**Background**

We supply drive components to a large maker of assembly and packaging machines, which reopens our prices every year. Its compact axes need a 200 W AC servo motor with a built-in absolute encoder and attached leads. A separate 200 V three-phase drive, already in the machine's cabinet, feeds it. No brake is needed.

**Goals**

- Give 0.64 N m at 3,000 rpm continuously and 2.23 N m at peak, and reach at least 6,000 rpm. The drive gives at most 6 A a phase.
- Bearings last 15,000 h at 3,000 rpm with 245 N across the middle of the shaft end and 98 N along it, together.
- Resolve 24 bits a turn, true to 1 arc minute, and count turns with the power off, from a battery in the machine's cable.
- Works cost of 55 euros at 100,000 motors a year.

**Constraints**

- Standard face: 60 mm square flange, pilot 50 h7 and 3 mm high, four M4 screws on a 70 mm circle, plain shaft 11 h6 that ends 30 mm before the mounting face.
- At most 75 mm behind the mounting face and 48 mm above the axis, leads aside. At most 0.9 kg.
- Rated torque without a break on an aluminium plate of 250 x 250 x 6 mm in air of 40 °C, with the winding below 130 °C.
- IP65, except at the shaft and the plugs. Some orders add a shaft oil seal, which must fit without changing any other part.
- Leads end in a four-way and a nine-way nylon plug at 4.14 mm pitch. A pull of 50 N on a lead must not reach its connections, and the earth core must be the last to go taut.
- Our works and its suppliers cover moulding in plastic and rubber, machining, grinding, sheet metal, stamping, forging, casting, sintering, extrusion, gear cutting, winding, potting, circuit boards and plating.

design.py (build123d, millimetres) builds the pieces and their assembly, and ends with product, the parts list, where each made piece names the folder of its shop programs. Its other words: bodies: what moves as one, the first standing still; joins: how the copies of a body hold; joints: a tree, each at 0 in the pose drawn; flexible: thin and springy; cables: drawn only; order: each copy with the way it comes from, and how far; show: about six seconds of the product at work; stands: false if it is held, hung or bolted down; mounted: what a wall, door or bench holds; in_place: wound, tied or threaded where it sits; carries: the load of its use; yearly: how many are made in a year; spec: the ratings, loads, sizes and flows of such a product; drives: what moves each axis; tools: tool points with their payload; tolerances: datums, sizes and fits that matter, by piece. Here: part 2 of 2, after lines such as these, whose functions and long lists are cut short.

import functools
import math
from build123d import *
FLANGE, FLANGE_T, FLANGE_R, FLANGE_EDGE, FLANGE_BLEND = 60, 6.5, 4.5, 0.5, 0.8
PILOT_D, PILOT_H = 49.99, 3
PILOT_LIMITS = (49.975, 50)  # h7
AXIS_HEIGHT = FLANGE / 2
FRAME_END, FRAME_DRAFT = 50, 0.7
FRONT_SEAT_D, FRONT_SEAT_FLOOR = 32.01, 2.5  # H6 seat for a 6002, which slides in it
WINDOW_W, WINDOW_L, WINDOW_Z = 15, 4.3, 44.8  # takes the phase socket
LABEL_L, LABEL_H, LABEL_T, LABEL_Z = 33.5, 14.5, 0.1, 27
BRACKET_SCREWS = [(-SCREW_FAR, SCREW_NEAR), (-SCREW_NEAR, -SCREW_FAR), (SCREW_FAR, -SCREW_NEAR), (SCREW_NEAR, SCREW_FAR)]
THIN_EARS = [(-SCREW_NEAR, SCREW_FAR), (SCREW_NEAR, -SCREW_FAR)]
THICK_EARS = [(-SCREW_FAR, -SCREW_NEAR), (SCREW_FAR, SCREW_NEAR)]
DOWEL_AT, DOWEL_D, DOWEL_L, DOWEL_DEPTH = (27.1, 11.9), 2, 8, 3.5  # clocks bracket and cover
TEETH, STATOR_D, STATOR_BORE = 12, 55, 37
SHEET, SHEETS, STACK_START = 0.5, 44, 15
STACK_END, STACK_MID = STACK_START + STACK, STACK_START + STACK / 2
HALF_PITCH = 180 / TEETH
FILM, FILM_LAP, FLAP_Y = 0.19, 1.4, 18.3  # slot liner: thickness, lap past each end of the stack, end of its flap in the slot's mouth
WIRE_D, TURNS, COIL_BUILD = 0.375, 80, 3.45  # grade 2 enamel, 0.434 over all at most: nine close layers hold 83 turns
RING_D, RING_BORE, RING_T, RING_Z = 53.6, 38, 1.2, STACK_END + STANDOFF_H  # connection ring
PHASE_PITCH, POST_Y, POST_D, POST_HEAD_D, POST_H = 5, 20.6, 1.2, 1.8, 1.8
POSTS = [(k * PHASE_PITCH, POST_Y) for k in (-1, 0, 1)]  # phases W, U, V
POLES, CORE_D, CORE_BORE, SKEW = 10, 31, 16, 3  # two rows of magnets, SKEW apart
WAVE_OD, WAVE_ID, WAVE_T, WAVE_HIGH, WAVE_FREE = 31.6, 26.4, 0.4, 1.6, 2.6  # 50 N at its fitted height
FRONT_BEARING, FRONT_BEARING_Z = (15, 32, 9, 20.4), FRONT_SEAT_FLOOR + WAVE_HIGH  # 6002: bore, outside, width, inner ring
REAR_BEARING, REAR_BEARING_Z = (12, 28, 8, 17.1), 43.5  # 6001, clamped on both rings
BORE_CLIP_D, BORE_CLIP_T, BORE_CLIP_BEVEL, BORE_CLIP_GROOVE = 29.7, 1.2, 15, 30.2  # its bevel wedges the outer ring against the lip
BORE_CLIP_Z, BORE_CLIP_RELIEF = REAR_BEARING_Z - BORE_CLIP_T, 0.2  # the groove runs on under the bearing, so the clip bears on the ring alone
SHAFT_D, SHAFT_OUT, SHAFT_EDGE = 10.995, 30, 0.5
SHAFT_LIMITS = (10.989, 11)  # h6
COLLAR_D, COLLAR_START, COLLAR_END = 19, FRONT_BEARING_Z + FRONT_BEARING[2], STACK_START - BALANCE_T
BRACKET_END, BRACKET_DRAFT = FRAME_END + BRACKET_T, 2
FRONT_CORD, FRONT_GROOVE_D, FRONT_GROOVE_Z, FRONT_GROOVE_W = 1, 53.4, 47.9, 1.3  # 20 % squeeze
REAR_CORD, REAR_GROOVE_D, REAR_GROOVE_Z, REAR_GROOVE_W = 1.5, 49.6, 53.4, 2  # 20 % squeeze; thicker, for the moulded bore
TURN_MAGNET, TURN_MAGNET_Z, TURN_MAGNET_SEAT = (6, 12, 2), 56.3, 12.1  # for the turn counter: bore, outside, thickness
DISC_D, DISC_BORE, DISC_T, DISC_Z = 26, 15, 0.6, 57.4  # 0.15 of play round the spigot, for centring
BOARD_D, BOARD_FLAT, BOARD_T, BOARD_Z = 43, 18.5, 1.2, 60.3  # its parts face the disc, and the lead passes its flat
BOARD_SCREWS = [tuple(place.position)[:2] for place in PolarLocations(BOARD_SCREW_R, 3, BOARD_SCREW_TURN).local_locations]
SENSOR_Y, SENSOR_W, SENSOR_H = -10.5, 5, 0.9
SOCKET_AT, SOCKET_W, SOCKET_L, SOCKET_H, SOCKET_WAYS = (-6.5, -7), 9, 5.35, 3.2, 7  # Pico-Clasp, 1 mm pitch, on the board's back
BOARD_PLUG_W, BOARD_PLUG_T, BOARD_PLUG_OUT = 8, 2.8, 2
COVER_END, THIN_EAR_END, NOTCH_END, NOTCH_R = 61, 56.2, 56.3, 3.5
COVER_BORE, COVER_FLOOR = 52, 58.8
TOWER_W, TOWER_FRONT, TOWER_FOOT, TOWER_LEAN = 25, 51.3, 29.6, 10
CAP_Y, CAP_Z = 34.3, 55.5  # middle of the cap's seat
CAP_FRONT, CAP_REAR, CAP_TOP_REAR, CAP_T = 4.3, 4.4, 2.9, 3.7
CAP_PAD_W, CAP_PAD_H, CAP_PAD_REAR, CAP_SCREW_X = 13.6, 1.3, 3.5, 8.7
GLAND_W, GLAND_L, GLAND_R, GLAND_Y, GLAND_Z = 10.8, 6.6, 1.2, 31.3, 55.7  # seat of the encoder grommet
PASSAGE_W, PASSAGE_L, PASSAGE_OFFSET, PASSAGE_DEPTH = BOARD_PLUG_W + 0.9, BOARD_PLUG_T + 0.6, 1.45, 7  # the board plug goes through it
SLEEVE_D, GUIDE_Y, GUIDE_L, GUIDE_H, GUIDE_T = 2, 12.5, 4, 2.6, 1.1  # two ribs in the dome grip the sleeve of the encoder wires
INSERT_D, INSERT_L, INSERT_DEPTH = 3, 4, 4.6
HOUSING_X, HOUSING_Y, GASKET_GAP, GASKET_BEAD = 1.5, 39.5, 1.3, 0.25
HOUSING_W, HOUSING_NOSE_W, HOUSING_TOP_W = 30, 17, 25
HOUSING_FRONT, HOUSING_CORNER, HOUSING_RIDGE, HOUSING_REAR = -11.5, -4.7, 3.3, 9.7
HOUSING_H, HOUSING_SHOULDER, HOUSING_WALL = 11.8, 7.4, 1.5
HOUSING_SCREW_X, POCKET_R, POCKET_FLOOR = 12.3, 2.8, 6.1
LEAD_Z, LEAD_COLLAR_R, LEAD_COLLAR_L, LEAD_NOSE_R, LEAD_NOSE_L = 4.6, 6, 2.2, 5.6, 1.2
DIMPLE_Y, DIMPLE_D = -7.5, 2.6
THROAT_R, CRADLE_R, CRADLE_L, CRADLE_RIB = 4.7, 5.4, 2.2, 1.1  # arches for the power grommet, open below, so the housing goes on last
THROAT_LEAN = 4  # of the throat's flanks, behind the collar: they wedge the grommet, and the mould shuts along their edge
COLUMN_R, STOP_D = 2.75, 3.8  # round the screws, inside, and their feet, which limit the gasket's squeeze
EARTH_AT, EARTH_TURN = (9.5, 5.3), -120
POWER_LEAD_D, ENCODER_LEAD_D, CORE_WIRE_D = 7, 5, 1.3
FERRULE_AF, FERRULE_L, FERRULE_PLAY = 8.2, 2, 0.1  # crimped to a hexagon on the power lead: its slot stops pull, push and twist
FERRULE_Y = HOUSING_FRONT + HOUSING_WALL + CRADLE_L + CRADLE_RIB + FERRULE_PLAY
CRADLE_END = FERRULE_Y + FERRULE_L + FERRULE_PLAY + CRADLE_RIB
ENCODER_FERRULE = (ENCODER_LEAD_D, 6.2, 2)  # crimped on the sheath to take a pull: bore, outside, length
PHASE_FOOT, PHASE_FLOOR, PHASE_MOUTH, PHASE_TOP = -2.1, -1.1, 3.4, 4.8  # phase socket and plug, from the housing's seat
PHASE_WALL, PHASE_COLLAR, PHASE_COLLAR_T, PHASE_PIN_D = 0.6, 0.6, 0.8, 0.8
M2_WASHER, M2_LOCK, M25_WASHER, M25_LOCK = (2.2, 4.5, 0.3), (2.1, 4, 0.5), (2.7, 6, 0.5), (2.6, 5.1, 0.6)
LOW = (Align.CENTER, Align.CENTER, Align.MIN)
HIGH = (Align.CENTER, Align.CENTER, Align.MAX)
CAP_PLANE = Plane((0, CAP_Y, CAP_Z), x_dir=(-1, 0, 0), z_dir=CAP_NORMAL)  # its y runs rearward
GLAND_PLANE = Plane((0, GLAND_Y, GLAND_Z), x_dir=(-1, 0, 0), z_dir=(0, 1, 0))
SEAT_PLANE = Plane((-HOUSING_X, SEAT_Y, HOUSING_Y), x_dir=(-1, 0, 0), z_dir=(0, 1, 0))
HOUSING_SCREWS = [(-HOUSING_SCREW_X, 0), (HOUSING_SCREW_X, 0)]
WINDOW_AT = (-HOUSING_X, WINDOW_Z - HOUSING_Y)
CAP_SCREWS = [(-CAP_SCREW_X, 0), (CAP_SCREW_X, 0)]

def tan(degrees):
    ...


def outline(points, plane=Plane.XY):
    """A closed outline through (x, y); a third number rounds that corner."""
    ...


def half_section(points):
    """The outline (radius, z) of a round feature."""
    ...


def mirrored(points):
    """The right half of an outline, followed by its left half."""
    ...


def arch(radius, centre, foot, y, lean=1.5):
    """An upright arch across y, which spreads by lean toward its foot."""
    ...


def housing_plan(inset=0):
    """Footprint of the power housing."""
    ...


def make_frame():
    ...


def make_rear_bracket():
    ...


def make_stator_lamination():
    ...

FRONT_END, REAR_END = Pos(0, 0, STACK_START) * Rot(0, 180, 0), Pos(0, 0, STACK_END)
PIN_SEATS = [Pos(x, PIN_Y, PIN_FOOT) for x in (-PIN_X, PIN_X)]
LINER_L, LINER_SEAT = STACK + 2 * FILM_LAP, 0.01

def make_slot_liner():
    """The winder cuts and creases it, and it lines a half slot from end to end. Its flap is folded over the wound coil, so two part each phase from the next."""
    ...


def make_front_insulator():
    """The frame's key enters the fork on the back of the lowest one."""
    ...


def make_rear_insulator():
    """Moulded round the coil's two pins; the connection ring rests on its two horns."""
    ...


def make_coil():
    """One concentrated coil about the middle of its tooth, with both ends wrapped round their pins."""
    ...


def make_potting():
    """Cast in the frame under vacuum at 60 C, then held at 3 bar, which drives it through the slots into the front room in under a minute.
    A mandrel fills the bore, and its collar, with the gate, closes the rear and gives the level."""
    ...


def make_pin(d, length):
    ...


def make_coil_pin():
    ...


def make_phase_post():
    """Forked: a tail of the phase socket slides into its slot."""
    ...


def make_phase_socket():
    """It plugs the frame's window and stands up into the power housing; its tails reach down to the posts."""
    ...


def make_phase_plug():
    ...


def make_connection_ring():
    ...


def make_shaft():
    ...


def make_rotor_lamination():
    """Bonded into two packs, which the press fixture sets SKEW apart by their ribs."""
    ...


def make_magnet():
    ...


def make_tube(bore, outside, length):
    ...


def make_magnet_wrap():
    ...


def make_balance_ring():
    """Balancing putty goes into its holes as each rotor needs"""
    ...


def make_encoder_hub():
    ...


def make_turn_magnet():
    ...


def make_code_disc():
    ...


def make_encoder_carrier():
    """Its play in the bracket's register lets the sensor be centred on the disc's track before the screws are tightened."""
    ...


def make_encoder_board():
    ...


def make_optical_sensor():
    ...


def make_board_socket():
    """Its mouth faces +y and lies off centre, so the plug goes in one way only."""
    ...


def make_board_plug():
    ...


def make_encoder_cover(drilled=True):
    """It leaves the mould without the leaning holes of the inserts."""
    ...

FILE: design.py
def make_encoder_lead_cap():
    with BuildPart() as cap:
        for width, high, rear in ((TOWER_W, CAP_T, CAP_TOP_REAR), (CAP_PAD_W, CAP_T + CAP_PAD_H, CAP_PAD_REAR)):
            with BuildPart():
                extrude(outline([(-CAP_FRONT, 0), (CAP_REAR, 0), (rear, high), (high * tan(1.5) - CAP_FRONT, high)], Plane.YZ), amount=TOWER_W, both=True)
                extrude(outline(mirrored([(width / 2, 0), (width / 2 - high * tan(1.5), high, 0.3)]), Plane.XZ), amount=TOWER_W, both=True, mode=Mode.INTERSECT)
        with Locations(*CAP_SCREWS):
            Cylinder(2.3 / 2, CAP_T, align=LOW, mode=Mode.SUBTRACT)
            with Locations((0, 0, CAP_T)):
                Cone(2.5, 2.6, CAP_PAD_H, align=LOW, mode=Mode.SUBTRACT)
        Cone(ENCODER_LEAD_D / 2 + 0.05, ENCODER_LEAD_D / 2 + 0.15, CAP_T + CAP_PAD_H, align=LOW, mode=Mode.SUBTRACT)
        Cylinder(ENCODER_FERRULE[1] / 2 + 0.1, ENCODER_FERRULE[2], align=LOW, mode=Mode.SUBTRACT)  # seat of the ferrule
        with BuildSketch():  # cored out beside the lead
            with GridLocations(CAP_SCREW_X + 2.3, 0, 2, 1):
                RectangleRounded(1.3, GLAND_L - 2, 0.5)
        extrude(amount=CAP_T - 1.4, taper=1, mode=Mode.SUBTRACT)
    return cap.part


def make_encoder_grommet():
    """The cap squeezes it into its seat and onto the lead."""
    with BuildPart() as grommet:
        with BuildSketch():
            RectangleRounded(GLAND_W, GLAND_L, GLAND_R)
            Circle(ENCODER_LEAD_D / 2 - 0.05, mode=Mode.SUBTRACT)
        extrude(amount=6)
        split(bisect_by=Plane((0, CAP_Z - GLAND_Z, CAP_Y - GLAND_Y + 0.55)).rotated((TOWER_LEAN, 0, 0)), keep=Keep.BOTTOM)
    return grommet.part


def housing_body(inset):
    """The chamfered box; with an inset, the room inside it."""
    top, run = HOUSING_H - inset, (HOUSING_W - HOUSING_TOP_W) / 2
    rise = HOUSING_H - HOUSING_SHOULDER
    slopes = [((side * HOUSING_TOP_W / 2, 0, HOUSING_H), (side * rise, 0, run)) for side in (-1, 1)]
    slopes.append(((0, HOUSING_RIDGE, HOUSING_H), (0, rise, HOUSING_REAR - HOUSING_RIDGE)))
    with BuildPart() as body:
        extrude(outline(housing_plan(inset)), amount=top, taper=1)
        for origin, normal in slopes:
            split(bisect_by=Plane(origin, z_dir=normal).offset(-inset), keep=Keep.BOTTOM)
    return body.part


def cradle_slot(section, start, end):
    """That section's prism between two faces across y, which lean together by 1 degree."""
    lean = HOUSING_H * tan(1)
    with BuildPart() as slot:
        extrude(section, amount=HOUSING_W, both=True)
        extrude(outline([(start, 0), (end, 0), (end - lean, HOUSING_H), (start + lean, HOUSING_H)], Plane.YZ), amount=HOUSING_W, both=True, mode=Mode.INTERSECT)
    return slot.part


@functools.cache
def housing_room():
    """The hollow, less the screw columns, the cradle of grommet and ferrule, and two ribs that keep the phase plug in"""
    wall, roof, flat = HOUSING_FRONT + HOUSING_WALL, HOUSING_H - HOUSING_WALL, (FERRULE_AF + FERRULE_PLAY) / 2
    flats = outline(mirrored([(flat + LEAD_Z * tan(0.5), 0), (flat - (roof - LEAD_Z) * tan(0.5), roof)]), Plane.XZ)
    with BuildPart() as room:
        add(housing_body(HOUSING_WALL))
        with Locations(*HOUSING_SCREWS):
            Cone(COLUMN_R, COLUMN_R + 0.15, POCKET_FLOOR, align=LOW, mode=Mode.SUBTRACT)
            with Locations((0, 0, POCKET_FLOOR - HOUSING_WALL)):
                Cone(POCKET_R + 1.1, POCKET_R + 1.3, HOUSING_H, align=LOW, mode=Mode.SUBTRACT)
        step = wall + CRADLE_L + CRADLE_RIB
        extrude(outline(mirrored([(CRADLE_R + 1.2, wall - 1), (CRADLE_R + 1.2, step), (flat + 1.4, step), (flat + 1.4, CRADLE_END)])), amount=HOUSING_H,
                dir=(0, 0, 1), taper=-1, mode=Mode.SUBTRACT)
        with BuildSketch(Plane.XY.offset(PHASE_TOP - GASKET_GAP + 0.3)), Locations(WINDOW_AT), GridLocations(PHASE_PITCH, 0, 2, 1):
            Rectangle(0.9, WINDOW_L, align=(Align.CENTER, Align.MIN))
        extrude(amount=HOUSING_H, taper=-1, mode=Mode.SUBTRACT)
        add(cradle_slot(arch(THROAT_R, LEAD_Z, 0, 0, THROAT_LEAN), HOUSING_FRONT - 1, wall + 1))
        add(cradle_slot(arch(CRADLE_R, LEAD_Z, 0, 0), wall, wall + CRADLE_L))
        add(cradle_slot(flats, FERRULE_Y - FERRULE_PLAY - 0.1, FERRULE_Y + FERRULE_L + FERRULE_PLAY + 0.1))
        extrude(arch(POWER_LEAD_D / 2 + 0.1, LEAD_Z, 0, wall + 1), amount=CRADLE_END - wall, dir=(0, 1, 0))
    return room.part


def make_power_housing():
    with BuildPart() as housing:
        add(housing_body(0))
        fillet([e for e in housing.edges() if e.center().Z > 0.1], 0.4)
        with BuildSketch(Plane.XY.offset(POCKET_FLOOR)):
            with GridLocations(2 * HOUSING_SCREW_X + 4, 0, 2, 1):
                SlotOverall(2 * POCKET_R + 4, 2 * POCKET_R)
        extrude(amount=HOUSING_H, taper=-1, mode=Mode.SUBTRACT)
        add(housing_room(), mode=Mode.SUBTRACT)
        with Locations(*HOUSING_SCREWS):
            Cylinder(STOP_D / 2, GASKET_GAP, align=HIGH)
            with Locations((0, 0, -GASKET_GAP)):
                Cylinder(2.2 / 2, POCKET_FLOOR + GASKET_GAP, align=LOW, mode=Mode.SUBTRACT)
        with Locations((0, DIMPLE_Y, HOUSING_H)):
            Cone(DIMPLE_D / 2 - 0.3, DIMPLE_D / 2, 0.35, align=HIGH, mode=Mode.SUBTRACT)
    return housing.part


GROMMET_SQUEEZE = 0.2


def lead_hole(length):
    with BuildPart() as hole:
        with Locations(Plane.XZ.offset(-HOUSING_FRONT - HOUSING_WALL - CRADLE_L)), Locations((0, LEAD_Z)):
            Cylinder(POWER_LEAD_D / 2 - 0.05, length, align=LOW)
    return hole.part


def make_power_grommet():
    """A bush on the lead: its collar stands before the housing, whose wall comes down into its groove and squeezes it onto the lead and the gasket."""
    front, wall = HOUSING_FRONT - LEAD_COLLAR_L, HOUSING_FRONT + HOUSING_WALL
    with BuildPart() as grommet:
        for radius, back, edge in ((LEAD_COLLAR_R, LEAD_NOSE_L, 0.3), (LEAD_NOSE_R, 0, 0.5)):
            extrude(arch(radius, LEAD_Z, -GASKET_GAP, front + back), amount=LEAD_COLLAR_L + GROMMET_SQUEEZE - back, dir=(0, 1, 0))
            fillet([e for e in grommet.faces().sort_by(Axis.Y)[0].edges() if e.center().Z > 0], edge)
        with Locations((0, HOUSING_FRONT - 0.25, -GROMMET_SQUEEZE)):  # its foot stands before the gasket
            Box(HOUSING_W, LEAD_COLLAR_L, GASKET_GAP, align=(Align.CENTER, Align.MIN, Align.MAX), mode=Mode.SUBTRACT)
        extrude(arch(THROAT_R + GROMMET_SQUEEZE, LEAD_Z, -GROMMET_SQUEEZE, HOUSING_FRONT, THROAT_LEAN), amount=HOUSING_WALL + 1, dir=(0, 1, 0))
        extrude(arch(CRADLE_R, LEAD_Z, -GROMMET_SQUEEZE, wall + 0.1), amount=CRADLE_L - 0.4, dir=(0, 1, 0))
        add(lead_hole(LEAD_COLLAR_L + HOUSING_WALL + CRADLE_L), mode=Mode.SUBTRACT)
    return grommet.part


def make_housing_gasket():
    with BuildPart() as gasket:
        extrude(outline([(*p, 0.5) for p in housing_plan(-0.2)]), amount=GASKET_GAP)
        with BuildSketch(Plane.XY.offset(GASKET_GAP)):  # beads, squeezed under the rim, round each screw and under the grommet
            add(outline([(*p, 0.5) for p in housing_plan(0)]))
            add(outline([(*p, 0.5) for p in housing_plan(0.75)]), mode=Mode.SUBTRACT)
            with Locations(*HOUSING_SCREWS):
                Circle(COLUMN_R - 0.1)
            with Locations((0, HOUSING_FRONT + 0.1)):
                RectangleRounded(2 * CRADLE_R + 2.4, HOUSING_WALL + CRADLE_L - 0.3, 0.5, align=(Align.CENTER, Align.MIN))
        extrude(amount=GASKET_BEAD)
        with BuildSketch():
            with Locations(WINDOW_AT):
                SlotOverall(WINDOW_W + 2 * PHASE_COLLAR, WINDOW_L + 2 * PHASE_COLLAR)
            with Locations(*HOUSING_SCREWS):
                Circle(STOP_D / 2 + 0.05)
            with Locations(Location(EARTH_AT, EARTH_TURN)):  # the earth tag lies on bare metal
                Circle(2.8)
                with Locations((3, 0)):
                    RectangleRounded(5.4, 3, 0.5)
            with Locations((EARTH_AT[0] - 2.8, EARTH_AT[1])):
                Rectangle(3, 3.6)
        extrude(amount=GASKET_GAP + GASKET_BEAD, mode=Mode.SUBTRACT)
    return gasket.part


# ---------------------------------------------------------------- bought parts

def make_pan_screw(d, length):
    """ISO 7045, with its cross recess."""
    head, high = {2: (4, 1.6), 2.5: (5, 2.1), 3: (5.6, 2.4)}[d]
    with BuildPart() as screw:
        revolve(half_section([(0, -length), (0.38 * d, -length), (d / 2, 0.12 * d - length), (d / 2, 0), (head / 2, 0),
                              (head / 2, 0.8 * high, 0.4 * high), (0.28 * head, high), (0, high)]), Axis.Z)
        for plane in (Plane.XZ, Plane.YZ):
            extrude(outline(mirrored([(0.15 * d, 0.3 * high), (0.55 * d, high)]), plane), amount=0.12 * d, both=True, mode=Mode.SUBTRACT)
    return screw.part


def make_button_screw(length):
    """ISO 7380 M3."""
    with BuildPart() as screw:
        revolve(half_section([(0, -length), (1.14, -length), (3 / 2, 0.36 - length), (3 / 2, 0), (5.7 / 2, 0), (5.7 / 2, 0.25), (2.45, 1.05, 2), (1.3, 1.65),
                              (0, 1.65)]), Axis.Z)
        with BuildSketch(Plane.XY.offset(1.65)):
            RegularPolygon(2 / 2, 6, major_radius=False)
        extrude(amount=-1.05, mode=Mode.SUBTRACT)
    return screw.part


def make_power_ferrule():
    with BuildPart() as ferrule:
        with BuildSketch() as section:
            RegularPolygon(FERRULE_AF / 2, 6, major_radius=False, rotation=90)
            fillet(section.vertices(), 1)
            Circle(POWER_LEAD_D / 2, mode=Mode.SUBTRACT)
        extrude(amount=FERRULE_L)
    return ferrule.part


def make_insert():
    with BuildPart() as insert:
        Cylinder(INSERT_D / 2, INSERT_L, align=HIGH)
        Cylinder(2 / 2, INSERT_L, align=HIGH, mode=Mode.SUBTRACT)
    return insert.part


def make_lock_washer(bore, outside, thick):
    with BuildPart() as washer:
        add(make_tube(bore, outside, thick))
        Box(outside, 0.3, thick, align=(Align.MIN, Align.CENTER, Align.MIN), mode=Mode.SUBTRACT)
    return washer.part


def ball_row(bore, outside, width, play):
    with BuildPart() as row:
        with Locations((0, 0, width / 2)):
            Torus((bore + outside) / 4, 0.14 * (outside - bore) + play)
    return row.part


def make_inner_ring(bore, outside, width, shoulder):
    with BuildPart() as ring:
        add(make_tube(bore, shoulder, width))
        chamfer(ring.edges().filter_by(GeomType.CIRCLE).sort_by(SortBy.RADIUS)[:2], 0.3)
        add(ball_row(bore, outside, width, 0.03), mode=Mode.SUBTRACT)
    return ring.part


def make_outer_ring(bore, outside, width, shoulder):
    seal, race, rim = shoulder / 2 + 0.05, outside / 2 - 2, outside / 2
    with BuildPart() as ring:
        revolve(half_section([(seal, 0.3), (race, 0.3), (race, 0), (rim - 0.3, 0), (rim, 0.3), (rim, width - 0.3), (rim - 0.3, width), (race, width),
                              (race, width - 0.3), (seal, width - 0.3)]), Axis.Z)
        add(ball_row(bore, outside, width, 0))
    return ring.part


def make_wave_washer():
    def wave(radius):
        rise, turns = (WAVE_HIGH - WAVE_T) / 2, [math.radians(10 * i) for i in range(36)]
        return Edge.make_spline([(radius * math.cos(a), radius * math.sin(a), rise + rise * math.cos(3 * a)) for a in turns], periodic=True)

    with BuildPart() as washer:
        extrude(Face.make_surface_from_curves(wave(WAVE_ID / 2), wave(WAVE_OD / 2)), amount=WAVE_T, dir=(0, 0, 1))
    return washer.part


def make_bore_circlip():
    seat, outer, lug, back, hole, gap = REAR_BEARING[1] / 2 + 0.4, BORE_CLIP_D / 2, 4.8, 2.9, 2, 5.4
    reach, across = outer - lug + hole, gap / 2 + hole
    turn = math.asin(across / reach)
    with BuildPart() as ring:
        with BuildSketch() as flat:
            Circle(outer + back)
            with Locations((0, -0.2 * back)):
                Circle(outer - 0.8 * back, mode=Mode.SUBTRACT)
            with Locations(Rot(0, 0, math.degrees(turn))), Locations((-gap / 4, -outer)):
                Rectangle(2 * hole + gap / 2, 2 * lug)
            mirror(about=Plane.YZ)
            Circle(outer, mode=Mode.INTERSECT)
            Rectangle(gap, 2 * outer, align=(Align.CENTER, Align.MAX), mode=Mode.SUBTRACT)
            fillet(flat.vertices(), 0.2 * back)
            with Locations(*[(side * across, -reach * math.cos(turn)) for side in (-1, 1)]):
                Circle(hole / 2, mode=Mode.SUBTRACT)
        extrude(amount=BORE_CLIP_T)
        revolve(half_section([(seat, 0), (outer + 1, 0), (outer + 1, (outer + 1 - seat) * tan(BORE_CLIP_BEVEL))]), Axis.Z, mode=Mode.SUBTRACT)
    return ring.part


def make_o_ring(groove, cord):
    with BuildPart() as ring:
        Torus((groove + cord) / 2, cord / 2)
    return ring.part


TAG_T, TAG_BEND, TAG_WIDE, TAG_ANGLE, TAG_NECK, BARREL_D, BARREL_L = 0.4, 3.5, 2.5, 70, 1.2, 2.3, 4
TAG_LEG = Location((TAG_BEND, 0, TAG_T / 2), (0, 90 - TAG_ANGLE, 0))


def make_earth_tag():
    """A ring terminal, crimped on the earth core, with its barrel bent up."""
    with BuildPart() as tag:
        Cylinder(5 / 2, TAG_T, align=LOW)
        Box(TAG_BEND, TAG_WIDE, TAG_T, align=(Align.MIN, Align.CENTER, Align.MIN))
        with Locations(Location((TAG_BEND, 0, TAG_T / 2), (90, 0, 0))):
            Cylinder(TAG_T / 2, TAG_WIDE)
        with Locations(TAG_LEG):
            Box(TAG_T, TAG_WIDE, TAG_NECK + 0.4, align=LOW)
            with Locations((0, 0, TAG_NECK)):
                Cylinder(BARREL_D / 2, BARREL_L, align=LOW)
                Cylinder(CORE_WIRE_D / 2, BARREL_L, align=LOW, mode=Mode.SUBTRACT)
        Cylinder(2.7 / 2, 3 * TAG_T, mode=Mode.SUBTRACT)
    return tag.part


PLUG_PITCH, PLUG_BODY_L, PLUG_NOSE_L = 4.14, 14, 9.7  # Mini-Universal MATE-N-LOK


def plug_size(rows):
    return rows * PLUG_PITCH + 1.5


def make_lead_plug(rows):
    """rows x rows ways along z; the square corner way is the key."""
    with BuildPart() as plug:
        with BuildSketch():
            RectangleRounded(plug_size(rows), plug_size(rows), 0.8)
        extrude(amount=PLUG_BODY_L)
        with BuildSketch(Plane.XY.offset(PLUG_BODY_L)):
            with GridLocations(PLUG_PITCH, PLUG_PITCH, rows, rows):
                Circle(1.8)
            with Locations(((rows - 1) * PLUG_PITCH / 2,) * 2):
                Rectangle(3.6, 3.6)
            with GridLocations(PLUG_PITCH, PLUG_PITCH, rows, rows):
                Circle(1.1, mode=Mode.SUBTRACT)
        extrude(amount=PLUG_NOSE_L)
        latch = [(0, 7), (0, 9), (1.4, 9), (1.4, 17), (0.5, 17), (1.4, 19.5), (2.5, 19.5), (2.5, 2), (1.4, 2), (1.4, 7)]
        extrude(outline([(plug_size(rows) / 2 + y, z) for y, z in latch], Plane.YZ), amount=1.7, both=True)
    return plug.part


def make_label():
    with BuildPart() as label:
        with BuildSketch():
            RectangleRounded(LABEL_L, LABEL_H, 0.5)
        extrude(amount=LABEL_T)
    return label.part


# ---------------------------------------------------------------- places

ALONG_Y = Location(Plane((0, 0, 0), x_dir=(-1, 0, 0), z_dir=(0, 1, 0)))
MOTOR = Pos(0, 0, AXIS_HEIGHT) * ALONG_Y
SEAT, CAP, GLAND = (MOTOR * Location(plane) for plane in (SEAT_PLANE, CAP_PLANE, GLAND_PLANE))
HOUSING = SEAT * Pos(0, 0, GASKET_GAP)
BOARD = MOTOR * Pos(0, 0, BOARD_Z + BOARD_T) * Rot(0, 180, 0)
SOCKET = MOTOR * Pos(*SOCKET_AT, BOARD_Z + BOARD_T) * Rot(0, 0, -90)
WINDOW = SEAT * Pos(*WINDOW_AT)
EARTH = SEAT * Pos(*EARTH_AT) * Rot(0, 0, EARTH_TURN)
LABEL = Pos(FLANGE / 2 - (LABEL_Z - FLANGE_EDGE) * tan(FRAME_DRAFT), LABEL_Z, AXIS_HEIGHT) * Rot(0, 0, FRAME_DRAFT) * Location(Plane.YZ)
SEGMENTS = [MOTOR * Rot(0, 0, -2 * HALF_PITCH * k) for k in range(TEETH)]
PACKS = [MOTOR * Pos(0, 0, z) * Rot(0, 0, turn) for z, turn in ((STACK_START, SKEW / 2), (STACK_MID, -SKEW / 2))]
MAGNETS = [pack * Rot(0, 0, 360 / POLES * k) for pack in PACKS for k in range(POLES)]
EARS = [MOTOR * Pos(*spot, z) for spots, z in ((THIN_EARS, THIN_EAR_END), (THICK_EARS, COVER_END)) for spot in spots]
LOCK_SEATS = [*[ear * Pos(0, 0, M25_WASHER[2]) for ear in EARS], EARTH * Pos(0, 0, TAG_T)]
SMALL_SCREWS = [HOUSING * Pos(*spot, POCKET_FLOOR) for spot in HOUSING_SCREWS] + [CAP * Pos(*spot, CAP_T) for spot in CAP_SCREWS]
POWER_PLUG_AT, ENCODER_PLUG_AT = (-36, 92, plug_size(2) / 2), (-50, 98, plug_size(3) / 2)


def on_axis(z):
    return MOTOR * Pos(0, 0, z)


if __name__ == "__main__":
    stator_lamination, rotor_lamination, coil = make_stator_lamination(), make_rotor_lamination(), make_coil()
    front_insulator, rear_insulator, slot_liner = make_front_insulator(), make_rear_insulator(), make_slot_liner()
    coil_pin, phase_post, magnet, balance_ring = make_coil_pin(), make_phase_post(), make_magnet(), make_balance_ring()
    bracket_screw, short_screw, long_screw, board_screw = make_pan_screw(3, 10), make_pan_screw(2.5, 12), make_pan_screw(2.5, 16), make_pan_screw(2, 12)
    housing_screw, cap_screw, insert = make_pan_screw(2, 12), make_pan_screw(2, 8), make_insert()
    washer, small_lock, cover_washer, large_lock = make_tube(*M2_WASHER), make_lock_washer(*M2_LOCK), make_tube(*M25_WASHER), make_lock_washer(*M25_LOCK)
    under_head = Pos(0, 0, M2_WASHER[2] + M2_LOCK[2])
    assembly = Compound(children=[
        MOTOR * make_frame(),  # Frame-1
        LABEL * make_label(),  # Label-1
        *[segment * Pos(0, 0, STACK_START + SHEET * k) * stator_lamination for segment in SEGMENTS for k in range(SHEETS)],  # Stator lamination
        *[segment * FRONT_END * front_insulator for segment in SEGMENTS],  # Front insulator
        *[segment * REAR_END * rear_insulator for segment in SEGMENTS],  # Rear insulator
        *[segment * Pos(0, 0, STACK_MID) * Rot(0, turn, 0) * slot_liner for segment in SEGMENTS for turn in (0, 180)],  # Slot liner
        *[segment * REAR_END * seat * coil_pin for segment in SEGMENTS for seat in PIN_SEATS],  # Coil pin
        *[segment * Pos(0, 0, STACK_MID) * coil for segment in SEGMENTS],  # Coil
        MOTOR * make_potting(),  # Potting-1
        on_axis(RING_Z) * make_connection_ring(),  # Connection ring-1
        *[on_axis(RING_Z + RING_T) * Pos(*spot) * phase_post for spot in POSTS],  # Phase post
        WINDOW * make_phase_socket(),  # Phase socket-1
        WINDOW * make_phase_plug(),  # Phase plug-1
        MOTOR * make_shaft(),  # Shaft-1
        *[pack * Pos(0, 0, SHEET * k) * rotor_lamination for pack in PACKS for k in range(SHEETS // 2)],  # Rotor lamination
        *[place * magnet for place in MAGNETS],  # Magnet
        on_axis(STACK_START) * make_magnet_wrap(),  # Magnet wrap-1
        *[on_axis(z) * balance_ring for z in (COLLAR_END, STACK_END)],  # Balance ring
        on_axis(FRONT_SEAT_FLOOR) * make_wave_washer(),  # Wave washer-1
        on_axis(FRONT_BEARING_Z) * make_outer_ring(*FRONT_BEARING),  # Front bearing outer ring-1
        on_axis(FRONT_BEARING_Z) * make_inner_ring(*FRONT_BEARING),  # Front bearing inner ring-1
        on_axis(REAR_BEARING_Z) * make_outer_ring(*REAR_BEARING),  # Rear bearing outer ring-1
        on_axis(REAR_BEARING_Z) * make_inner_ring(*REAR_BEARING),  # Rear bearing inner ring-1
        on_axis(BORE_CLIP_Z) * make_bore_circlip(),  # Bore circlip-1
        MOTOR * make_rear_bracket(),  # Rear bracket-1
        on_axis(FRAME_END - DOWEL_DEPTH) * Pos(*DOWEL_AT) * make_pin(DOWEL_D, DOWEL_L),  # Dowel-1
        on_axis(FRONT_GROOVE_Z + FRONT_GROOVE_W / 2) * make_o_ring(FRONT_GROOVE_D, FRONT_CORD),  # Frame O-ring-1
        on_axis(REAR_GROOVE_Z + REAR_GROOVE_W / 2) * make_o_ring(REAR_GROOVE_D, REAR_CORD),  # Cover O-ring-1
        *[on_axis(BRACKET_END) * Pos(*spot) * bracket_screw for spot in BRACKET_SCREWS],  # Bracket screw
        MOTOR * make_encoder_hub(),  # Encoder hub-1
        on_axis(TURN_MAGNET_Z) * make_turn_magnet(),  # Turn magnet-1
        on_axis(TURN_MAGNET_Z) * make_button_screw(8),  # Hub screw-1
        on_axis(DISC_Z) * make_code_disc(),  # Code disc-1
        on_axis(BRACKET_END) * make_encoder_carrier(),  # Encoder carrier-1
        BOARD * make_encoder_board(),  # Encoder board-1
        BOARD * Pos(0, SENSOR_Y, BOARD_T) * make_optical_sensor(),  # Optical sensor-1
        SOCKET * make_board_socket(),  # Board socket-1
        SOCKET * make_board_plug(),  # Board plug-1
        *[on_axis(BOARD_Z + BOARD_T) * Pos(*spot) * board_screw for spot in BOARD_SCREWS],  # Board screw
        MOTOR * make_encoder_cover(),  # Encoder cover-1
        *[ear * cover_washer for ear in EARS],  # Cover washer
        *[seat * large_lock for seat in LOCK_SEATS],  # Large lock washer
        *[seat * Pos(0, 0, M25_LOCK[2]) * short_screw for seat in LOCK_SEATS[:2]],  # Short cover screw
        *[seat * Pos(0, 0, M25_LOCK[2]) * long_screw for seat in LOCK_SEATS[2:4]],  # Long cover screw
        *[CAP * Pos(*spot) * insert for spot in CAP_SCREWS],  # Insert
        GLAND * make_encoder_grommet(),  # Encoder grommet-1
        CAP * make_tube(*ENCODER_FERRULE),  # Encoder ferrule-1
        CAP * make_encoder_lead_cap(),  # Encoder lead cap-1
        SEAT * make_housing_gasket(),  # Housing gasket-1
        EARTH * make_earth_tag(),  # Earth tag-1
        LOCK_SEATS[4] * Pos(0, 0, M25_LOCK[2]) * make_pan_screw(2.5, 4),  # Earth screw-1
        HOUSING * make_power_housing(),  # Power housing-1
        HOUSING * make_power_grommet(),  # Power grommet-1
        HOUSING * Pos(0, FERRULE_Y, LEAD_Z) * Rot(-90, 0, 0) * make_power_ferrule(),  # Power ferrule-1
        *[place * washer for place in SMALL_SCREWS],  # Washer
        *[place * Pos(0, 0, M2_WASHER[2]) * small_lock for place in SMALL_SCREWS],  # Lock washer
        *[place * under_head * housing_screw for place in SMALL_SCREWS[:2]],  # Housing screw
        *[place * under_head * cap_screw for place in SMALL_SCREWS[2:]],  # Cap screw
        Pos(*POWER_PLUG_AT) * ALONG_Y * make_lead_plug(2),  # Power plug-1
        Pos(*ENCODER_PLUG_AT) * ALONG_Y * make_lead_plug(3),  # Encoder plug-1
    ])


# ---------------------------------------------------------------- product

FRONT, REAR, UP, DOWN = [0, -1, 0], [0, 1, 0], [0, 0, 1], [0, 0, -1]


def point(place, *at):
    return [round(v, 2) for v in (place * Pos(*at)).position]


def way(place, *along):
    return [round(v, 4) for v in (place * Pos(*along)).position - place.position]


def held(d, z, limits):
    """A round face on the axis that is held between these limits."""
    return {"at": [d / 2, 0, z], "size": [round(limit - d, 3) for limit in limits]}


def copies(name, count, first=1):
    return [f"{name}-{first + k}" for k in range(count)]


def put(names, side, travel):
    return {"put": [names] if isinstance(names, str) else names, "from": side, "travel": travel}


def cable(d, finish, *through):
    return {"d": d, "finish": finish, "through": [["stator", list(at), list(Vector(along).normalized())] for at, along in through]}


def run(place, *points):
    """Points (at, along) of a cable, given in that place's coordinates."""
    return [(point(place, *at), way(place, *along)) for at, along in points]

def signal_sleeve():
    """The seven encoder wires in one sleeve: over the board's flat, through the dome's guide, then a slack bow that lets the cover lift 30 mm."""
    z, bend, y = BOARD_Z + BOARD_T + 3, 6, SOCKET_AT[1]
    return cable(SLEEVE_D, "black plastic", (point(GLAND, 0, PASSAGE_OFFSET - 0.2, 0.5), DOWN), *run(
        MOTOR, ((0, COVER_BORE / 2, GLAND_Z + 1.9), (0, -1, 0.35)), ((0, BOARD_FLAT + 2.5, BOARD_Z + 1.1), (0, -1, 0.85)),
        ((0, GUIDE_Y + GUIDE_L / 2, z), (0, -1, 0)), ((0, y + 3 * bend, z), (0, -1, 0)), ((bend, y + 2 * bend, z), (1, 0, 0)),
        ((2 * bend, y + bend, z - 0.5), (0, -1, 0))), (point(SOCKET, 0, SLEEVE_END, SOCKET_H / 2), way(SOCKET, 0, -1, 0)))


def signal_wire(colour, way_number):
    across = way_number - SOCKET_WAYS // 2
    return cable(0.6, f"{colour} plastic", *run(SOCKET, ((across / 5, SLEEVE_END, SOCKET_H / 2 + 0.5 * (way_number % 2) - 0.25), (0, -1, 0)),
                                                ((across, SOCKET_L / 2 + BOARD_PLUG_OUT, SOCKET_H / 2), (0, -1, 0))))


def phase_core(colour, x, z, way_number):
    """It arches from the sheath's end into the phase plug."""
    end = WINDOW_AT[0] - POSTS[way_number][0]
    return cable(CORE_WIRE_D, f"{colour} plastic", *run(HOUSING, ((x, CORE_START, LEAD_Z + z), (x / 3, 1, 0.5 - z / 4)),
                                                        ((0.3 * x + 0.7 * end, WINDOW_AT[1] - 3.5, 7.3), ((end - x) / 7, 1, 0))),
                 (point(WINDOW, end - WINDOW_AT[0], 0, PHASE_TOP - 0.5), DOWN))


def earth_core():
    """It loops round the three phases and is twice as long as they are, so it is the last to go taut."""
    return cable(CORE_WIRE_D, "green plastic", *run(
        HOUSING, ((0, CORE_START, LEAD_Z - CORE_WIRE_D), (-0.5, 1, -0.4)), ((-3.8, -0.6, 1.5), (-1, 0.1, 0)), ((-7.4, -0.8, 5.2), (0, -0.1, 1)),
        ((-3.3, -1.4, 9.3), (1, 0, 0)), ((2, -1.4, 9.3), (1, 0.1, 0))),
        (point(EARTH * TAG_LEG, 0, 0, TAG_NECK + BARREL_L), way(EARTH * TAG_LEG, 0, 0, -1)))


def stack(k):
    return copies("Stator lamination", SHEETS, k * SHEETS + 1)


def segment_steps(k):
    first, *others = stack(k)
    return {"group": f"segment {k + 1}", "steps": [
        {"put": [first]}, *[put(sheet, REAR, 3) for sheet in others],
        {"group": f"bobbin {k + 1}", "steps": [{"put": [f"Rear insulator-{k + 1}"]}, put(copies("Coil pin", 2, 2 * k + 1), REAR, 8)]},
        put(f"@bobbin {k + 1}", REAR, 12), put(f"Front insulator-{k + 1}", FRONT, 12), put(copies("Slot liner", 2, 2 * k + 1), FRONT, 32),
        {"put": [f"Coil-{k + 1}"], "in_place": "wound"}]}


def pack_steps(name, sheets):
    return [{"group": name, "steps": [{"put": sheets[:1]}, *[put(sheet, REAR, 3) for sheet in sheets[1:]]]}, put("@" + name, REAR, 42)]


def screw_with_washers(screw, washers, side):
    """Its washers are captive, and go in with it."""
    return [{"group": screw.lower(), "steps": [{"put": [screw]}, *[put(w, [-v for v in side], 20) for w in washers]]}, put("@" + screw.lower(), side, 25)]


ROTOR_SHEETS, CAP_UP = copies("Rotor lamination", SHEETS), way(CAP, 0, 0, 1)
FRONT_RINGS, REAR_RINGS = ([f"{end} bearing {ring} ring-1" for ring in ("outer", "inner")] for end in ("Front", "Rear"))
ROTOR_PACKS = [ROTOR_SHEETS[:SHEETS // 2], ROTOR_SHEETS[SHEETS // 2:]]
CORE_START, SLEEVE_END = CRADLE_END + 0.3, 12.5  # where the power lead's sheath and the encoder wires' sleeve end
PHASES = [("black", CORE_WIRE_D, 0), ("red", 0, CORE_WIRE_D), ("white", -CORE_WIRE_D, 0)]  # W, U, V, and each core's place in the lead
SIGNALS = ["white", "black", "red", "pink", "blue", "purple", "green"]  # 5 V, 0 V, battery pair, serial pair, shield
DARK, BLACK = "#3d3d43 plastic", "#2b2b2f plastic"

product = {
    "name": "AC servo motor, 60 mm flange, 200 W, with absolute encoder",
    "yearly": 100000,
    "pieces": {
        "Frame": {"folder": "frame", "material": "aluminium A380", "finish": "aluminium"},
        "Rear bracket": {"folder": "rear_bracket", "material": "aluminium A380", "finish": "aluminium"},
        "Shaft": {"folder": "shaft", "material": "steel C45", "finish": "steel"},
        "Stator lamination": {"folder": "stator_lamination", "material": "electrical steel M400-50A", "finish": "steel"},
        "Rotor lamination": {"folder": "rotor_lamination", "material": "electrical steel M400-50A", "finish": "steel"},
        "Front insulator": {"folder": "front_insulator", "material": "PA6-GF30 V0", "finish": "#e8e0c8 plastic"},
        "Rear insulator": {"folder": "rear_insulator", "material": "PA6-GF30 V0", "finish": "#e8e0c8 plastic"},
        "Connection ring": {"folder": "connection_ring", "material": "FR4", "finish": "green plastic"},
        "Balance ring": {"folder": "balance_ring", "material": "brass C260", "finish": "brass"},
        "Encoder hub": {"folder": "encoder_hub", "material": "aluminium 6061-T6", "finish": "aluminium"},
        "Encoder carrier": {"folder": "encoder_carrier", "material": "PPS-GF40", "finish": BLACK},
        "Encoder board": {"folder": "encoder_board", "material": "FR4", "finish": "green plastic"},
        "Encoder cover": {"folder": "encoder_cover", "material": "PBT-GF30 V0", "finish": BLACK},
        "Encoder lead cap": {"folder": "encoder_lead_cap", "material": "PBT-GF30 V0", "finish": DARK},
        "Power housing": {"folder": "power_housing", "material": "PBT-GF30 V0", "finish": DARK},
        "Housing gasket": {"folder": "housing_gasket", "material": "rubber NBR", "finish": "black rubber"},
        "Power grommet": {"folder": "power_grommet", "material": "rubber NBR", "finish": "black rubber"},
        "Encoder grommet": {"folder": "encoder_grommet", "material": "rubber NBR", "finish": "black rubber"},
        "Coil": {"bought": f"enamelled copper wire {WIRE_D} mm, grade 2, class 200, {TURNS} turns", "material": "copper", "finish": "copper", "grams": 5.4},
        "Slot liner": {"bought": f"slot paper, aramid and polyester laminate {FILM} mm, class F, 9 kV, from a reel slit to {LINER_L:g}",
                       "material": "aramid paper", "finish": "#f2ecd8 plastic", "grams": 0.09},
        "Potting": {"bought": "two-part epoxy vacuum casting resin, filled to conduct heat, class F", "material": "epoxy", "finish": "#4a3424 plastic",
                    "grams": 30},
        "Coil pin": {"bought": "terminal pin 0.8 x 6, tinned brass", "material": "brass, tinned", "finish": "tinned", "grams": 0.03},
        "Phase post": {"bought": "forked solder terminal 1.8 x 1.8, tinned brass, 10 A", "material": "brass, tinned", "finish": "tinned", "grams": 0.04},
        "Phase socket": {"bought": "shrouded header with long tails, 3 ways at 5 mm pitch, keyed, 300 V 7 A, 150 C", "material": "PA6-GF30 V0",
                         "finish": "black plastic", "grams": 0.4},
        "Phase plug": {"bought": "crimp plug for 0.5 mm2 cores, 3 ways at 5 mm pitch, keyed, 300 V 7 A, 150 C", "material": "PA6-GF30 V0",
                       "finish": "#efe8d5 plastic", "grams": 0.5},
        "Magnet": {"bought": "arc magnet NdFeB N48UH, 9 x 11 x 2.5, crowned", "material": "neodymium", "finish": "nickel", "grams": 1.5},
        "Magnet wrap": {"bought": "aramid thread with epoxy, one layer", "material": "aramid fibre", "finish": "#d9c04a plastic", "grams": 0.5},
        "Front bearing outer ring": {"bought": "BEARING 6002", "finish": "dark steel"},
        "Front bearing inner ring": {"bought": "BEARING 6002"},
        "Rear bearing outer ring": {"bought": "BEARING 6001"},
        "Rear bearing inner ring": {"bought": "BEARING 6001"},
        "Wave washer": {"bought": f"wave spring washer for bearing 6201, 31.6 x 26.4 x 0.4, free height {WAVE_FREE}, 50 N at {WAVE_HIGH}",
                        "material": "spring steel", "finish": "bright steel", "grams": 0.744, "flexible": True},
        "Bore circlip": {"bought": "bevelled bore circlip 28 x 1.2, 15 deg, takes up end play", "material": "spring steel",
                         "finish": "blackened spring steel", "grams": 1.9, "flexible": True},
        "Frame O-ring": {"bought": "ORING 53x1"},
        "Cover O-ring": {"bought": "ORING 49x1.5"},
        "Dowel": {"bought": "ISO2338 2x8"},
        "Code disc": {"bought": "reflective glass code disc 26 x 15 x 0.6, 2048 lines and absolute track", "material": "glass", "finish": "chrome",
                      "grams": 0.53},
        "Turn magnet": {"bought": "ring magnet 12 x 6 x 2, magnetised across, NdFeB N35SH, 150 C", "material": "neodymium", "finish": "nickel", "grams": 1.27},
        "Optical sensor": {"bought": "reflective optical encoder chip with LED, differential sine and cosine 2 Vpp, QFN-32 5 x 5, 3.3 V 30 mA, 125 C",
                           "material": "epoxy", "finish": "black plastic", "grams": 0.06},
        "Board socket": {"bought": "Molex Pico-Clasp socket 202396-0707, 7 ways, 50 V 1 A, 105 C", "material": "PA6", "finish": "#efe8d5 plastic", "grams": 0.2},
        "Board plug": {"bought": "Molex Pico-Clasp plug 501330-0700, 7 ways, 50 V 1 A, 105 C", "material": "PBT", "finish": "white plastic", "grams": 0.1},
        "Power plug": {"bought": "Mini-Universal MATE-N-LOK plug 172167-1, 4 ways, 600 V 9 A", "material": "PA6", "finish": "#efe8d5 plastic", "grams": 2.5},
        "Encoder plug": {"bought": "Mini-Universal MATE-N-LOK plug 172169-1, 9 ways", "material": "PA6", "finish": "#efe8d5 plastic", "grams": 4.5},
        "Earth tag": {"bought": "crimp ring terminal M2.5 for 0.5 mm2, bare, barrel bent up", "material": "brass, tinned", "finish": "tinned", "grams": 0.17},
        "Power ferrule": {"bought": "crimp ring for a 7 mm cable, hexagon 8.2 x 2, tinned brass", "material": "brass, tinned", "finish": "tinned",
                          "grams": 0.33},
        "Encoder ferrule": {"bought": "crimp ring for a 5 mm cable, 6.2 x 2, tinned brass", "material": "brass, tinned", "finish": "tinned", "grams": 0.18},
        "Label": {"bought": "self-adhesive polyester label 33.5 x 14.5", "material": "PET", "finish": "#d4d2d6 plastic", "grams": 0.07},
        "Bracket screw": {"bought": "ISO7045 M3x10", "finish": "blackened steel"},
        "Short cover screw": {"bought": "ISO7045 M2.5x12", "finish": "blackened steel"},
        "Long cover screw": {"bought": "ISO7045 M2.5x16", "finish": "blackened steel"},
        "Board screw": {"bought": "ISO7045 M2x12"},
        "Housing screw": {"bought": "ISO7045 M2x12", "finish": "blackened steel"},
        "Cap screw": {"bought": "ISO7045 M2x8", "finish": "blackened steel"},
        "Earth screw": {"bought": "ISO7045 M2.5x4"},
        "Hub screw": {"bought": "ISO7380 M3x8", "finish": "stainless steel"},  # A4, which leaves the turn magnet's field alone
        "Insert": {"bought": "INSERT M2x4"},
        "Washer": {"bought": "small washer ISO 7092 M2, 2.2 x 4.5 x 0.3", "material": "steel", "finish": "dark steel", "grams": 0.03},
        "Lock washer": {"bought": "spring lock washer M2, 2.1 x 4 x 0.5", "material": "spring steel", "finish": "dark steel", "grams": 0.03},
        "Cover washer": {"bought": "ISO7089 M2.5", "finish": "blackened steel"},
        "Large lock washer": {"bought": "spring lock washer M2.5, DIN 127 B, 2.6 x 5.1 x 0.6", "material": "spring steel", "finish": "blackened steel",
                              "grams": 0.07},
    },
    "bodies": {
        "stator": ["Frame-1"],
        "rotor": ["Shaft-1", *ROTOR_SHEETS, *copies("Magnet", 2 * POLES), "Magnet wrap-1", *copies("Balance ring", 2),
                  FRONT_RINGS[1], REAR_RINGS[1], "Encoder hub-1", "Turn magnet-1", "Hub screw-1", "Code disc-1"],
    },
    "joins": [
        *[[a, b, "glue"] for pack in (*map(stack, range(TEETH)), *ROTOR_PACKS) for a, b in zip(pack, pack[1:])],  # self-bonding varnish on the strip
        *[[stack(k)[SHEETS // 2], "Frame-1", "glue"] for k in range(TEETH)], ["Potting-1", "Frame-1", "glue"],
        *[[f"Coil-{k + 1}", f"{end} insulator-{k + 1}", "tie"] for k in range(TEETH) for end in ("Front", "Rear")],
        *[[f"Coil-{k // 2 + 1}", f"Slot liner-{k + 1}", "tie"] for k in range(2 * TEETH)],
        *[[f"Coil pin-{k + 1}", other, how] for k in range(2 * TEETH)
          for other, how in ((f"Rear insulator-{k // 2 + 1}", "overmould"), (f"Coil-{k // 2 + 1}", "solder"), ("Connection ring-1", "solder"))],
        *[[post, other, "solder"] for post in copies("Phase post", len(POSTS)) for other in ("Connection ring-1", "Phase socket-1")],
        ["Phase socket-1", "Potting-1", "glue"],
        *[[part, "Shaft-1", "press"] for part in (*ROTOR_SHEETS, *copies("Balance ring", 2), FRONT_RINGS[1], REAR_RINGS[1])],
        *[[f"Magnet-{k + 1}", ROTOR_SHEETS[SHEETS // 4 + k // POLES * SHEETS // 2], "glue"] for k in range(2 * POLES)],
        *[["Magnet wrap-1", magnet, "tie"] for magnet in copies("Magnet", 2 * POLES)],
        ["Balance ring-1", ROTOR_SHEETS[0], "glue"], ["Balance ring-2", ROTOR_SHEETS[-1], "glue"],  # with the magnets' adhesive
        ["Code disc-1", "Encoder hub-1", "glue"], ["Turn magnet-1", "Encoder hub-1", "glue"], ["Label-1", "Frame-1", "glue"],
        ["Dowel-1", "Frame-1", "press"],  # m6 in H7 is only a tap fit, and the cover's blind hole traps the pin
        ["Bore circlip-1", "Rear bracket-1", "clamp"],  # it springs out into its groove until the bevel wedges
        ["Optical sensor-1", "Encoder board-1", "solder"], ["Board socket-1", "Encoder board-1", "solder"],
        ["Board plug-1", "Board socket-1", "press"], ["Phase plug-1", "Phase socket-1", "press"],  # friction locks, which pull off by hand
        *[[insert, "Encoder cover-1", "press"] for insert in copies("Insert", 2)],  # knurled, and melted in
        # The screws of hub, bracket and board go in with thread-locking compound, which isn't listed
    ],
    "joints": [{"name": "shaft", "type": "hinge", "on": "stator", "moves": "rotor", "at": [0, 0, AXIS_HEIGHT], "axis": FRONT}],
    # Warm, 4 x 80 turns a phase give 0.465 N m/A: 1.38 A rated (12.5 A/mm2) and 5.0 A peak. A phase has 3.4 ohms cold. At rated load the copper loses
    # 25 W and the iron about 8 W; on an aluminium plate of 250 x 250 x 6 in air of 40 C, the winding reaches about 90 C and the encoder board 85 C.
    # The back EMF is 30 V per 1000 rpm cold, so the drive weakens the field above 6000 rpm.
    "drives": [{"joint": "shaft", "by": ["Coil-1", "Magnet-1"], "rated": 0.64, "peak": 2.23, "speed": 7150 * 6, "brake": False}],
    "tools": [{"on": "Shaft-1", "at": [0, -SHAFT_OUT / 2, AXIS_HEIGHT], "payload_kg": 25}],  # no payload, but a belt's rated pull of 245 N
    # Rails, all from the drive in its cabinet, which also has the fuses, the overload trip, the dynamic brake and safe torque off:
    #   U, V, W  inverter, 200 V, 1.4 A (5.0 A peak): power plug, power lead (4 x 0.5 mm2), phase plug and socket, posts, connection ring, coils in star
    #   earth    power plug, green core, crimped earth tag, frame
    #   5 V      0.13 A: encoder plug, encoder lead (0.08 mm2 cores), board plug, encoder board, 3.3 V regulator, optical sensor, thermistor
    #   3.6 V    30 uA at most, from the battery in the machine's cable to the turn counter: the same lead
    #   RS-485   the pair to the drive's encoder input, with the shield: the same lead
    "cables": [
        cable(POWER_LEAD_D, "black rubber", (point(HOUSING, 0, CORE_START, LEAD_Z), FRONT), (point(HOUSING, 0, HOUSING_FRONT - LEAD_COLLAR_L, LEAD_Z), FRONT),
              ((-8, 16.5, 64.5), (-1, -0.25, -0.05)), ((-22, 13.5, 61.6), (-1, 0.45, -0.65)), ((-35.5, 21, 44), (-0.08, 0.1, -1)),
              ((-36, 24, 30), (0, 0.3, -1)), ((-36, 52, POWER_PLUG_AT[2]), REAR), (POWER_PLUG_AT, REAR)),
        *[phase_core(*phase, k) for k, phase in enumerate(PHASES)], earth_core(),
        cable(ENCODER_LEAD_D, "black rubber", (point(GLAND, 0, 0, 0.5), UP), (point(CAP, 0, 0, CAP_T + CAP_PAD_H - 1), CAP_UP),
              ((-5.7, 46.4, 75.5), (-0.7, -0.7, 0)), ((-15.2, 39.1, 72.3), (-0.75, -0.3, -0.55)), ((-24.5, 36.5, 62), (-0.65, 0, -0.75)),
              ((-38, 39, 36), (-0.3, 0.25, -1)), ((-50, 70, ENCODER_PLUG_AT[2]), REAR), (ENCODER_PLUG_AT, REAR)),
        signal_sleeve(), *[signal_wire(colour, k) for k, colour in enumerate(SIGNALS)],
    ],
    "order": [  # the sheets leave their dies as packs, and the coil pins stand in the insulator's mould
        {"put": ["Frame-1"]}, put("Dowel-1", REAR, 10),
        {"group": "stator", "steps": [
            *[step for k in range(TEETH) for step in (segment_steps(k), put(f"@segment {k + 1}", REAR, 35))],
            {"group": "ring", "steps": [{"put": ["Connection ring-1"]}, put(copies("Phase post", len(POSTS)), REAR, 5)]}, put("@ring", REAR, 8)]},
        # The locked ring of segments goes in on an expanding mandrel, with the posts toward the window, and its lowest fork meets the frame's key
        put("@stator", REAR, 45), put("Phase socket-1", UP, 12), {"put": ["Potting-1"], "in_place": "poured"},
        put("Wave washer-1", REAR, 55),
        {"group": "rotor", "steps": [
            {"put": ["Shaft-1"]}, put("Balance ring-1", REAR, 44), *pack_steps("front pack", ROTOR_PACKS[0]), *pack_steps("rear pack", ROTOR_PACKS[1]),
            *[put(f"Magnet-{k + 1}", way(place, 0, 1, 0), 6) for k, place in enumerate(MAGNETS)], put("Balance ring-2", REAR, 20),
            {"put": ["Magnet wrap-1"], "in_place": "wound"},
            {"group": "bracket", "steps": [{"put": ["Rear bracket-1"]}, put(REAR_RINGS, FRONT, 14), put("Bore circlip-1", FRONT, 5),
                                           put("Frame O-ring-1", FRONT, 10), put("Cover O-ring-1", REAR, 5)]},
            # Both bearings are pressed on outside the frame, by a sleeve on the inner ring (the rear one through the bracket's shaft hole),
            # while the shaft's other end stands on the anvil: no force goes through the balls
            put("@bracket", REAR, 18), put(FRONT_RINGS, FRONT, 46)]},
        # A guide on the output end keeps the magnets off the teeth; the front bearing slides into its seat, and the bracket goes over the dowel
        put("@rotor", REAR, 86), put(copies("Bracket screw", 4), REAR, 15),
        {"group": "hub", "steps": [{"put": ["Encoder hub-1"]}, put("Turn magnet-1", REAR, 4)]}, put("@hub", REAR, 8), put("Hub screw-1", REAR, 12),
        # The shaft turns in its own bearings under a camera, and the disc is nudged until its track runs within 2 um (40 arc seconds); UV light then
        # sets the glue. The finished encoder is run against a master, and what error is left goes into its memory with the commutation offset
        put("Code disc-1", REAR, 4), put("Encoder carrier-1", REAR, 12),
        {"group": "board", "steps": [{"put": ["Encoder board-1"]}, put("Optical sensor-1", FRONT, 5), put("Board socket-1", REAR, 5)]}, put("@board", REAR, 6),
        put(copies("Board screw", 3), REAR, 16),
        # Both leads come finished and tested, with their plugs, grommets, ferrules, tag and cap on them. The board plug is passed down through the
        # cover's tower, the sleeve is pressed into the guide, and the plug is mated with the cover held beside the board
        {"group": "cover", "steps": [{"put": ["Encoder cover-1"]}, put(copies("Insert", 2), CAP_UP, 6), put("Encoder grommet-1", UP, 6)]},
        put("Board plug-1", way(SOCKET, 0, 1, 0), 5), put("@cover", REAR, 18),
        *[step for k in (1, 2) for step in screw_with_washers(f"Short cover screw-{k}", [f"Large lock washer-{k}", f"Cover washer-{k}"], REAR)],
        *[step for k in (1, 2) for step in screw_with_washers(f"Long cover screw-{k}", [f"Large lock washer-{k + 2}", f"Cover washer-{k + 2}"], REAR)],
        put("Encoder ferrule-1", CAP_UP, 6), put("Encoder lead cap-1", CAP_UP, 10),
        *[step for k in (1, 2) for step in screw_with_washers(f"Cap screw-{k}", [f"Lock washer-{k + 2}", f"Washer-{k + 2}"], CAP_UP)],
        put("Housing gasket-1", UP, 6), put("Power grommet-1", UP, 6), put("Power ferrule-1", UP, 6), put("Phase plug-1", UP, 6),
        put("Earth tag-1", UP, 8), *screw_with_washers("Earth screw-1", ["Large lock washer-5"], UP), put("Power housing-1", UP, 14),
        *[step for k in (1, 2) for step in screw_with_washers(f"Housing screw-{k}", [f"Lock washer-{k}", f"Washer-{k}"], UP)],
        put(["Power plug-1", "Encoder plug-1"], REAR, 10), put("Label-1", [1, 0, 0], 5),
    ],
    "show": [{"move": {"shaft": 90}, "seconds": 0.8}, {"move": {"shaft": -90}, "seconds": 1.2},
             {"move": {"shaft": 1080}, "seconds": 2.5, "steady": True}, {"move": {"shaft": 0}, "seconds": 1.5}],
    "stands": False,
    "mounted": ["Frame-1"],
    "carries": [{"on": ["Shaft-1"], "newtons": 245}],
    "tolerances": {"Frame": {"features": [held(PILOT_D, -PILOT_H / 2, PILOT_LIMITS)]},
                   "Shaft": {"features": [held(SHAFT_D, -SHAFT_OUT / 2, SHAFT_LIMITS)]}},
    "spec": {
        "grams": 750,
        "volts": 200, "watts": 200,
        "mates": [["Frame-1", "PCD 70"]],
        "loads": [{"on": "Shaft-1", "newtons": 245, "way": DOWN, "at": [0, -SHAFT_OUT / 2, AXIS_HEIGHT]},
                  {"on": "Shaft-1", "newtons": 98, "way": REAR, "at": [0, -SHAFT_OUT, AXIS_HEIGHT]},
                  {"joint": "shaft", "newton_metres": 2.23}],
    },
}
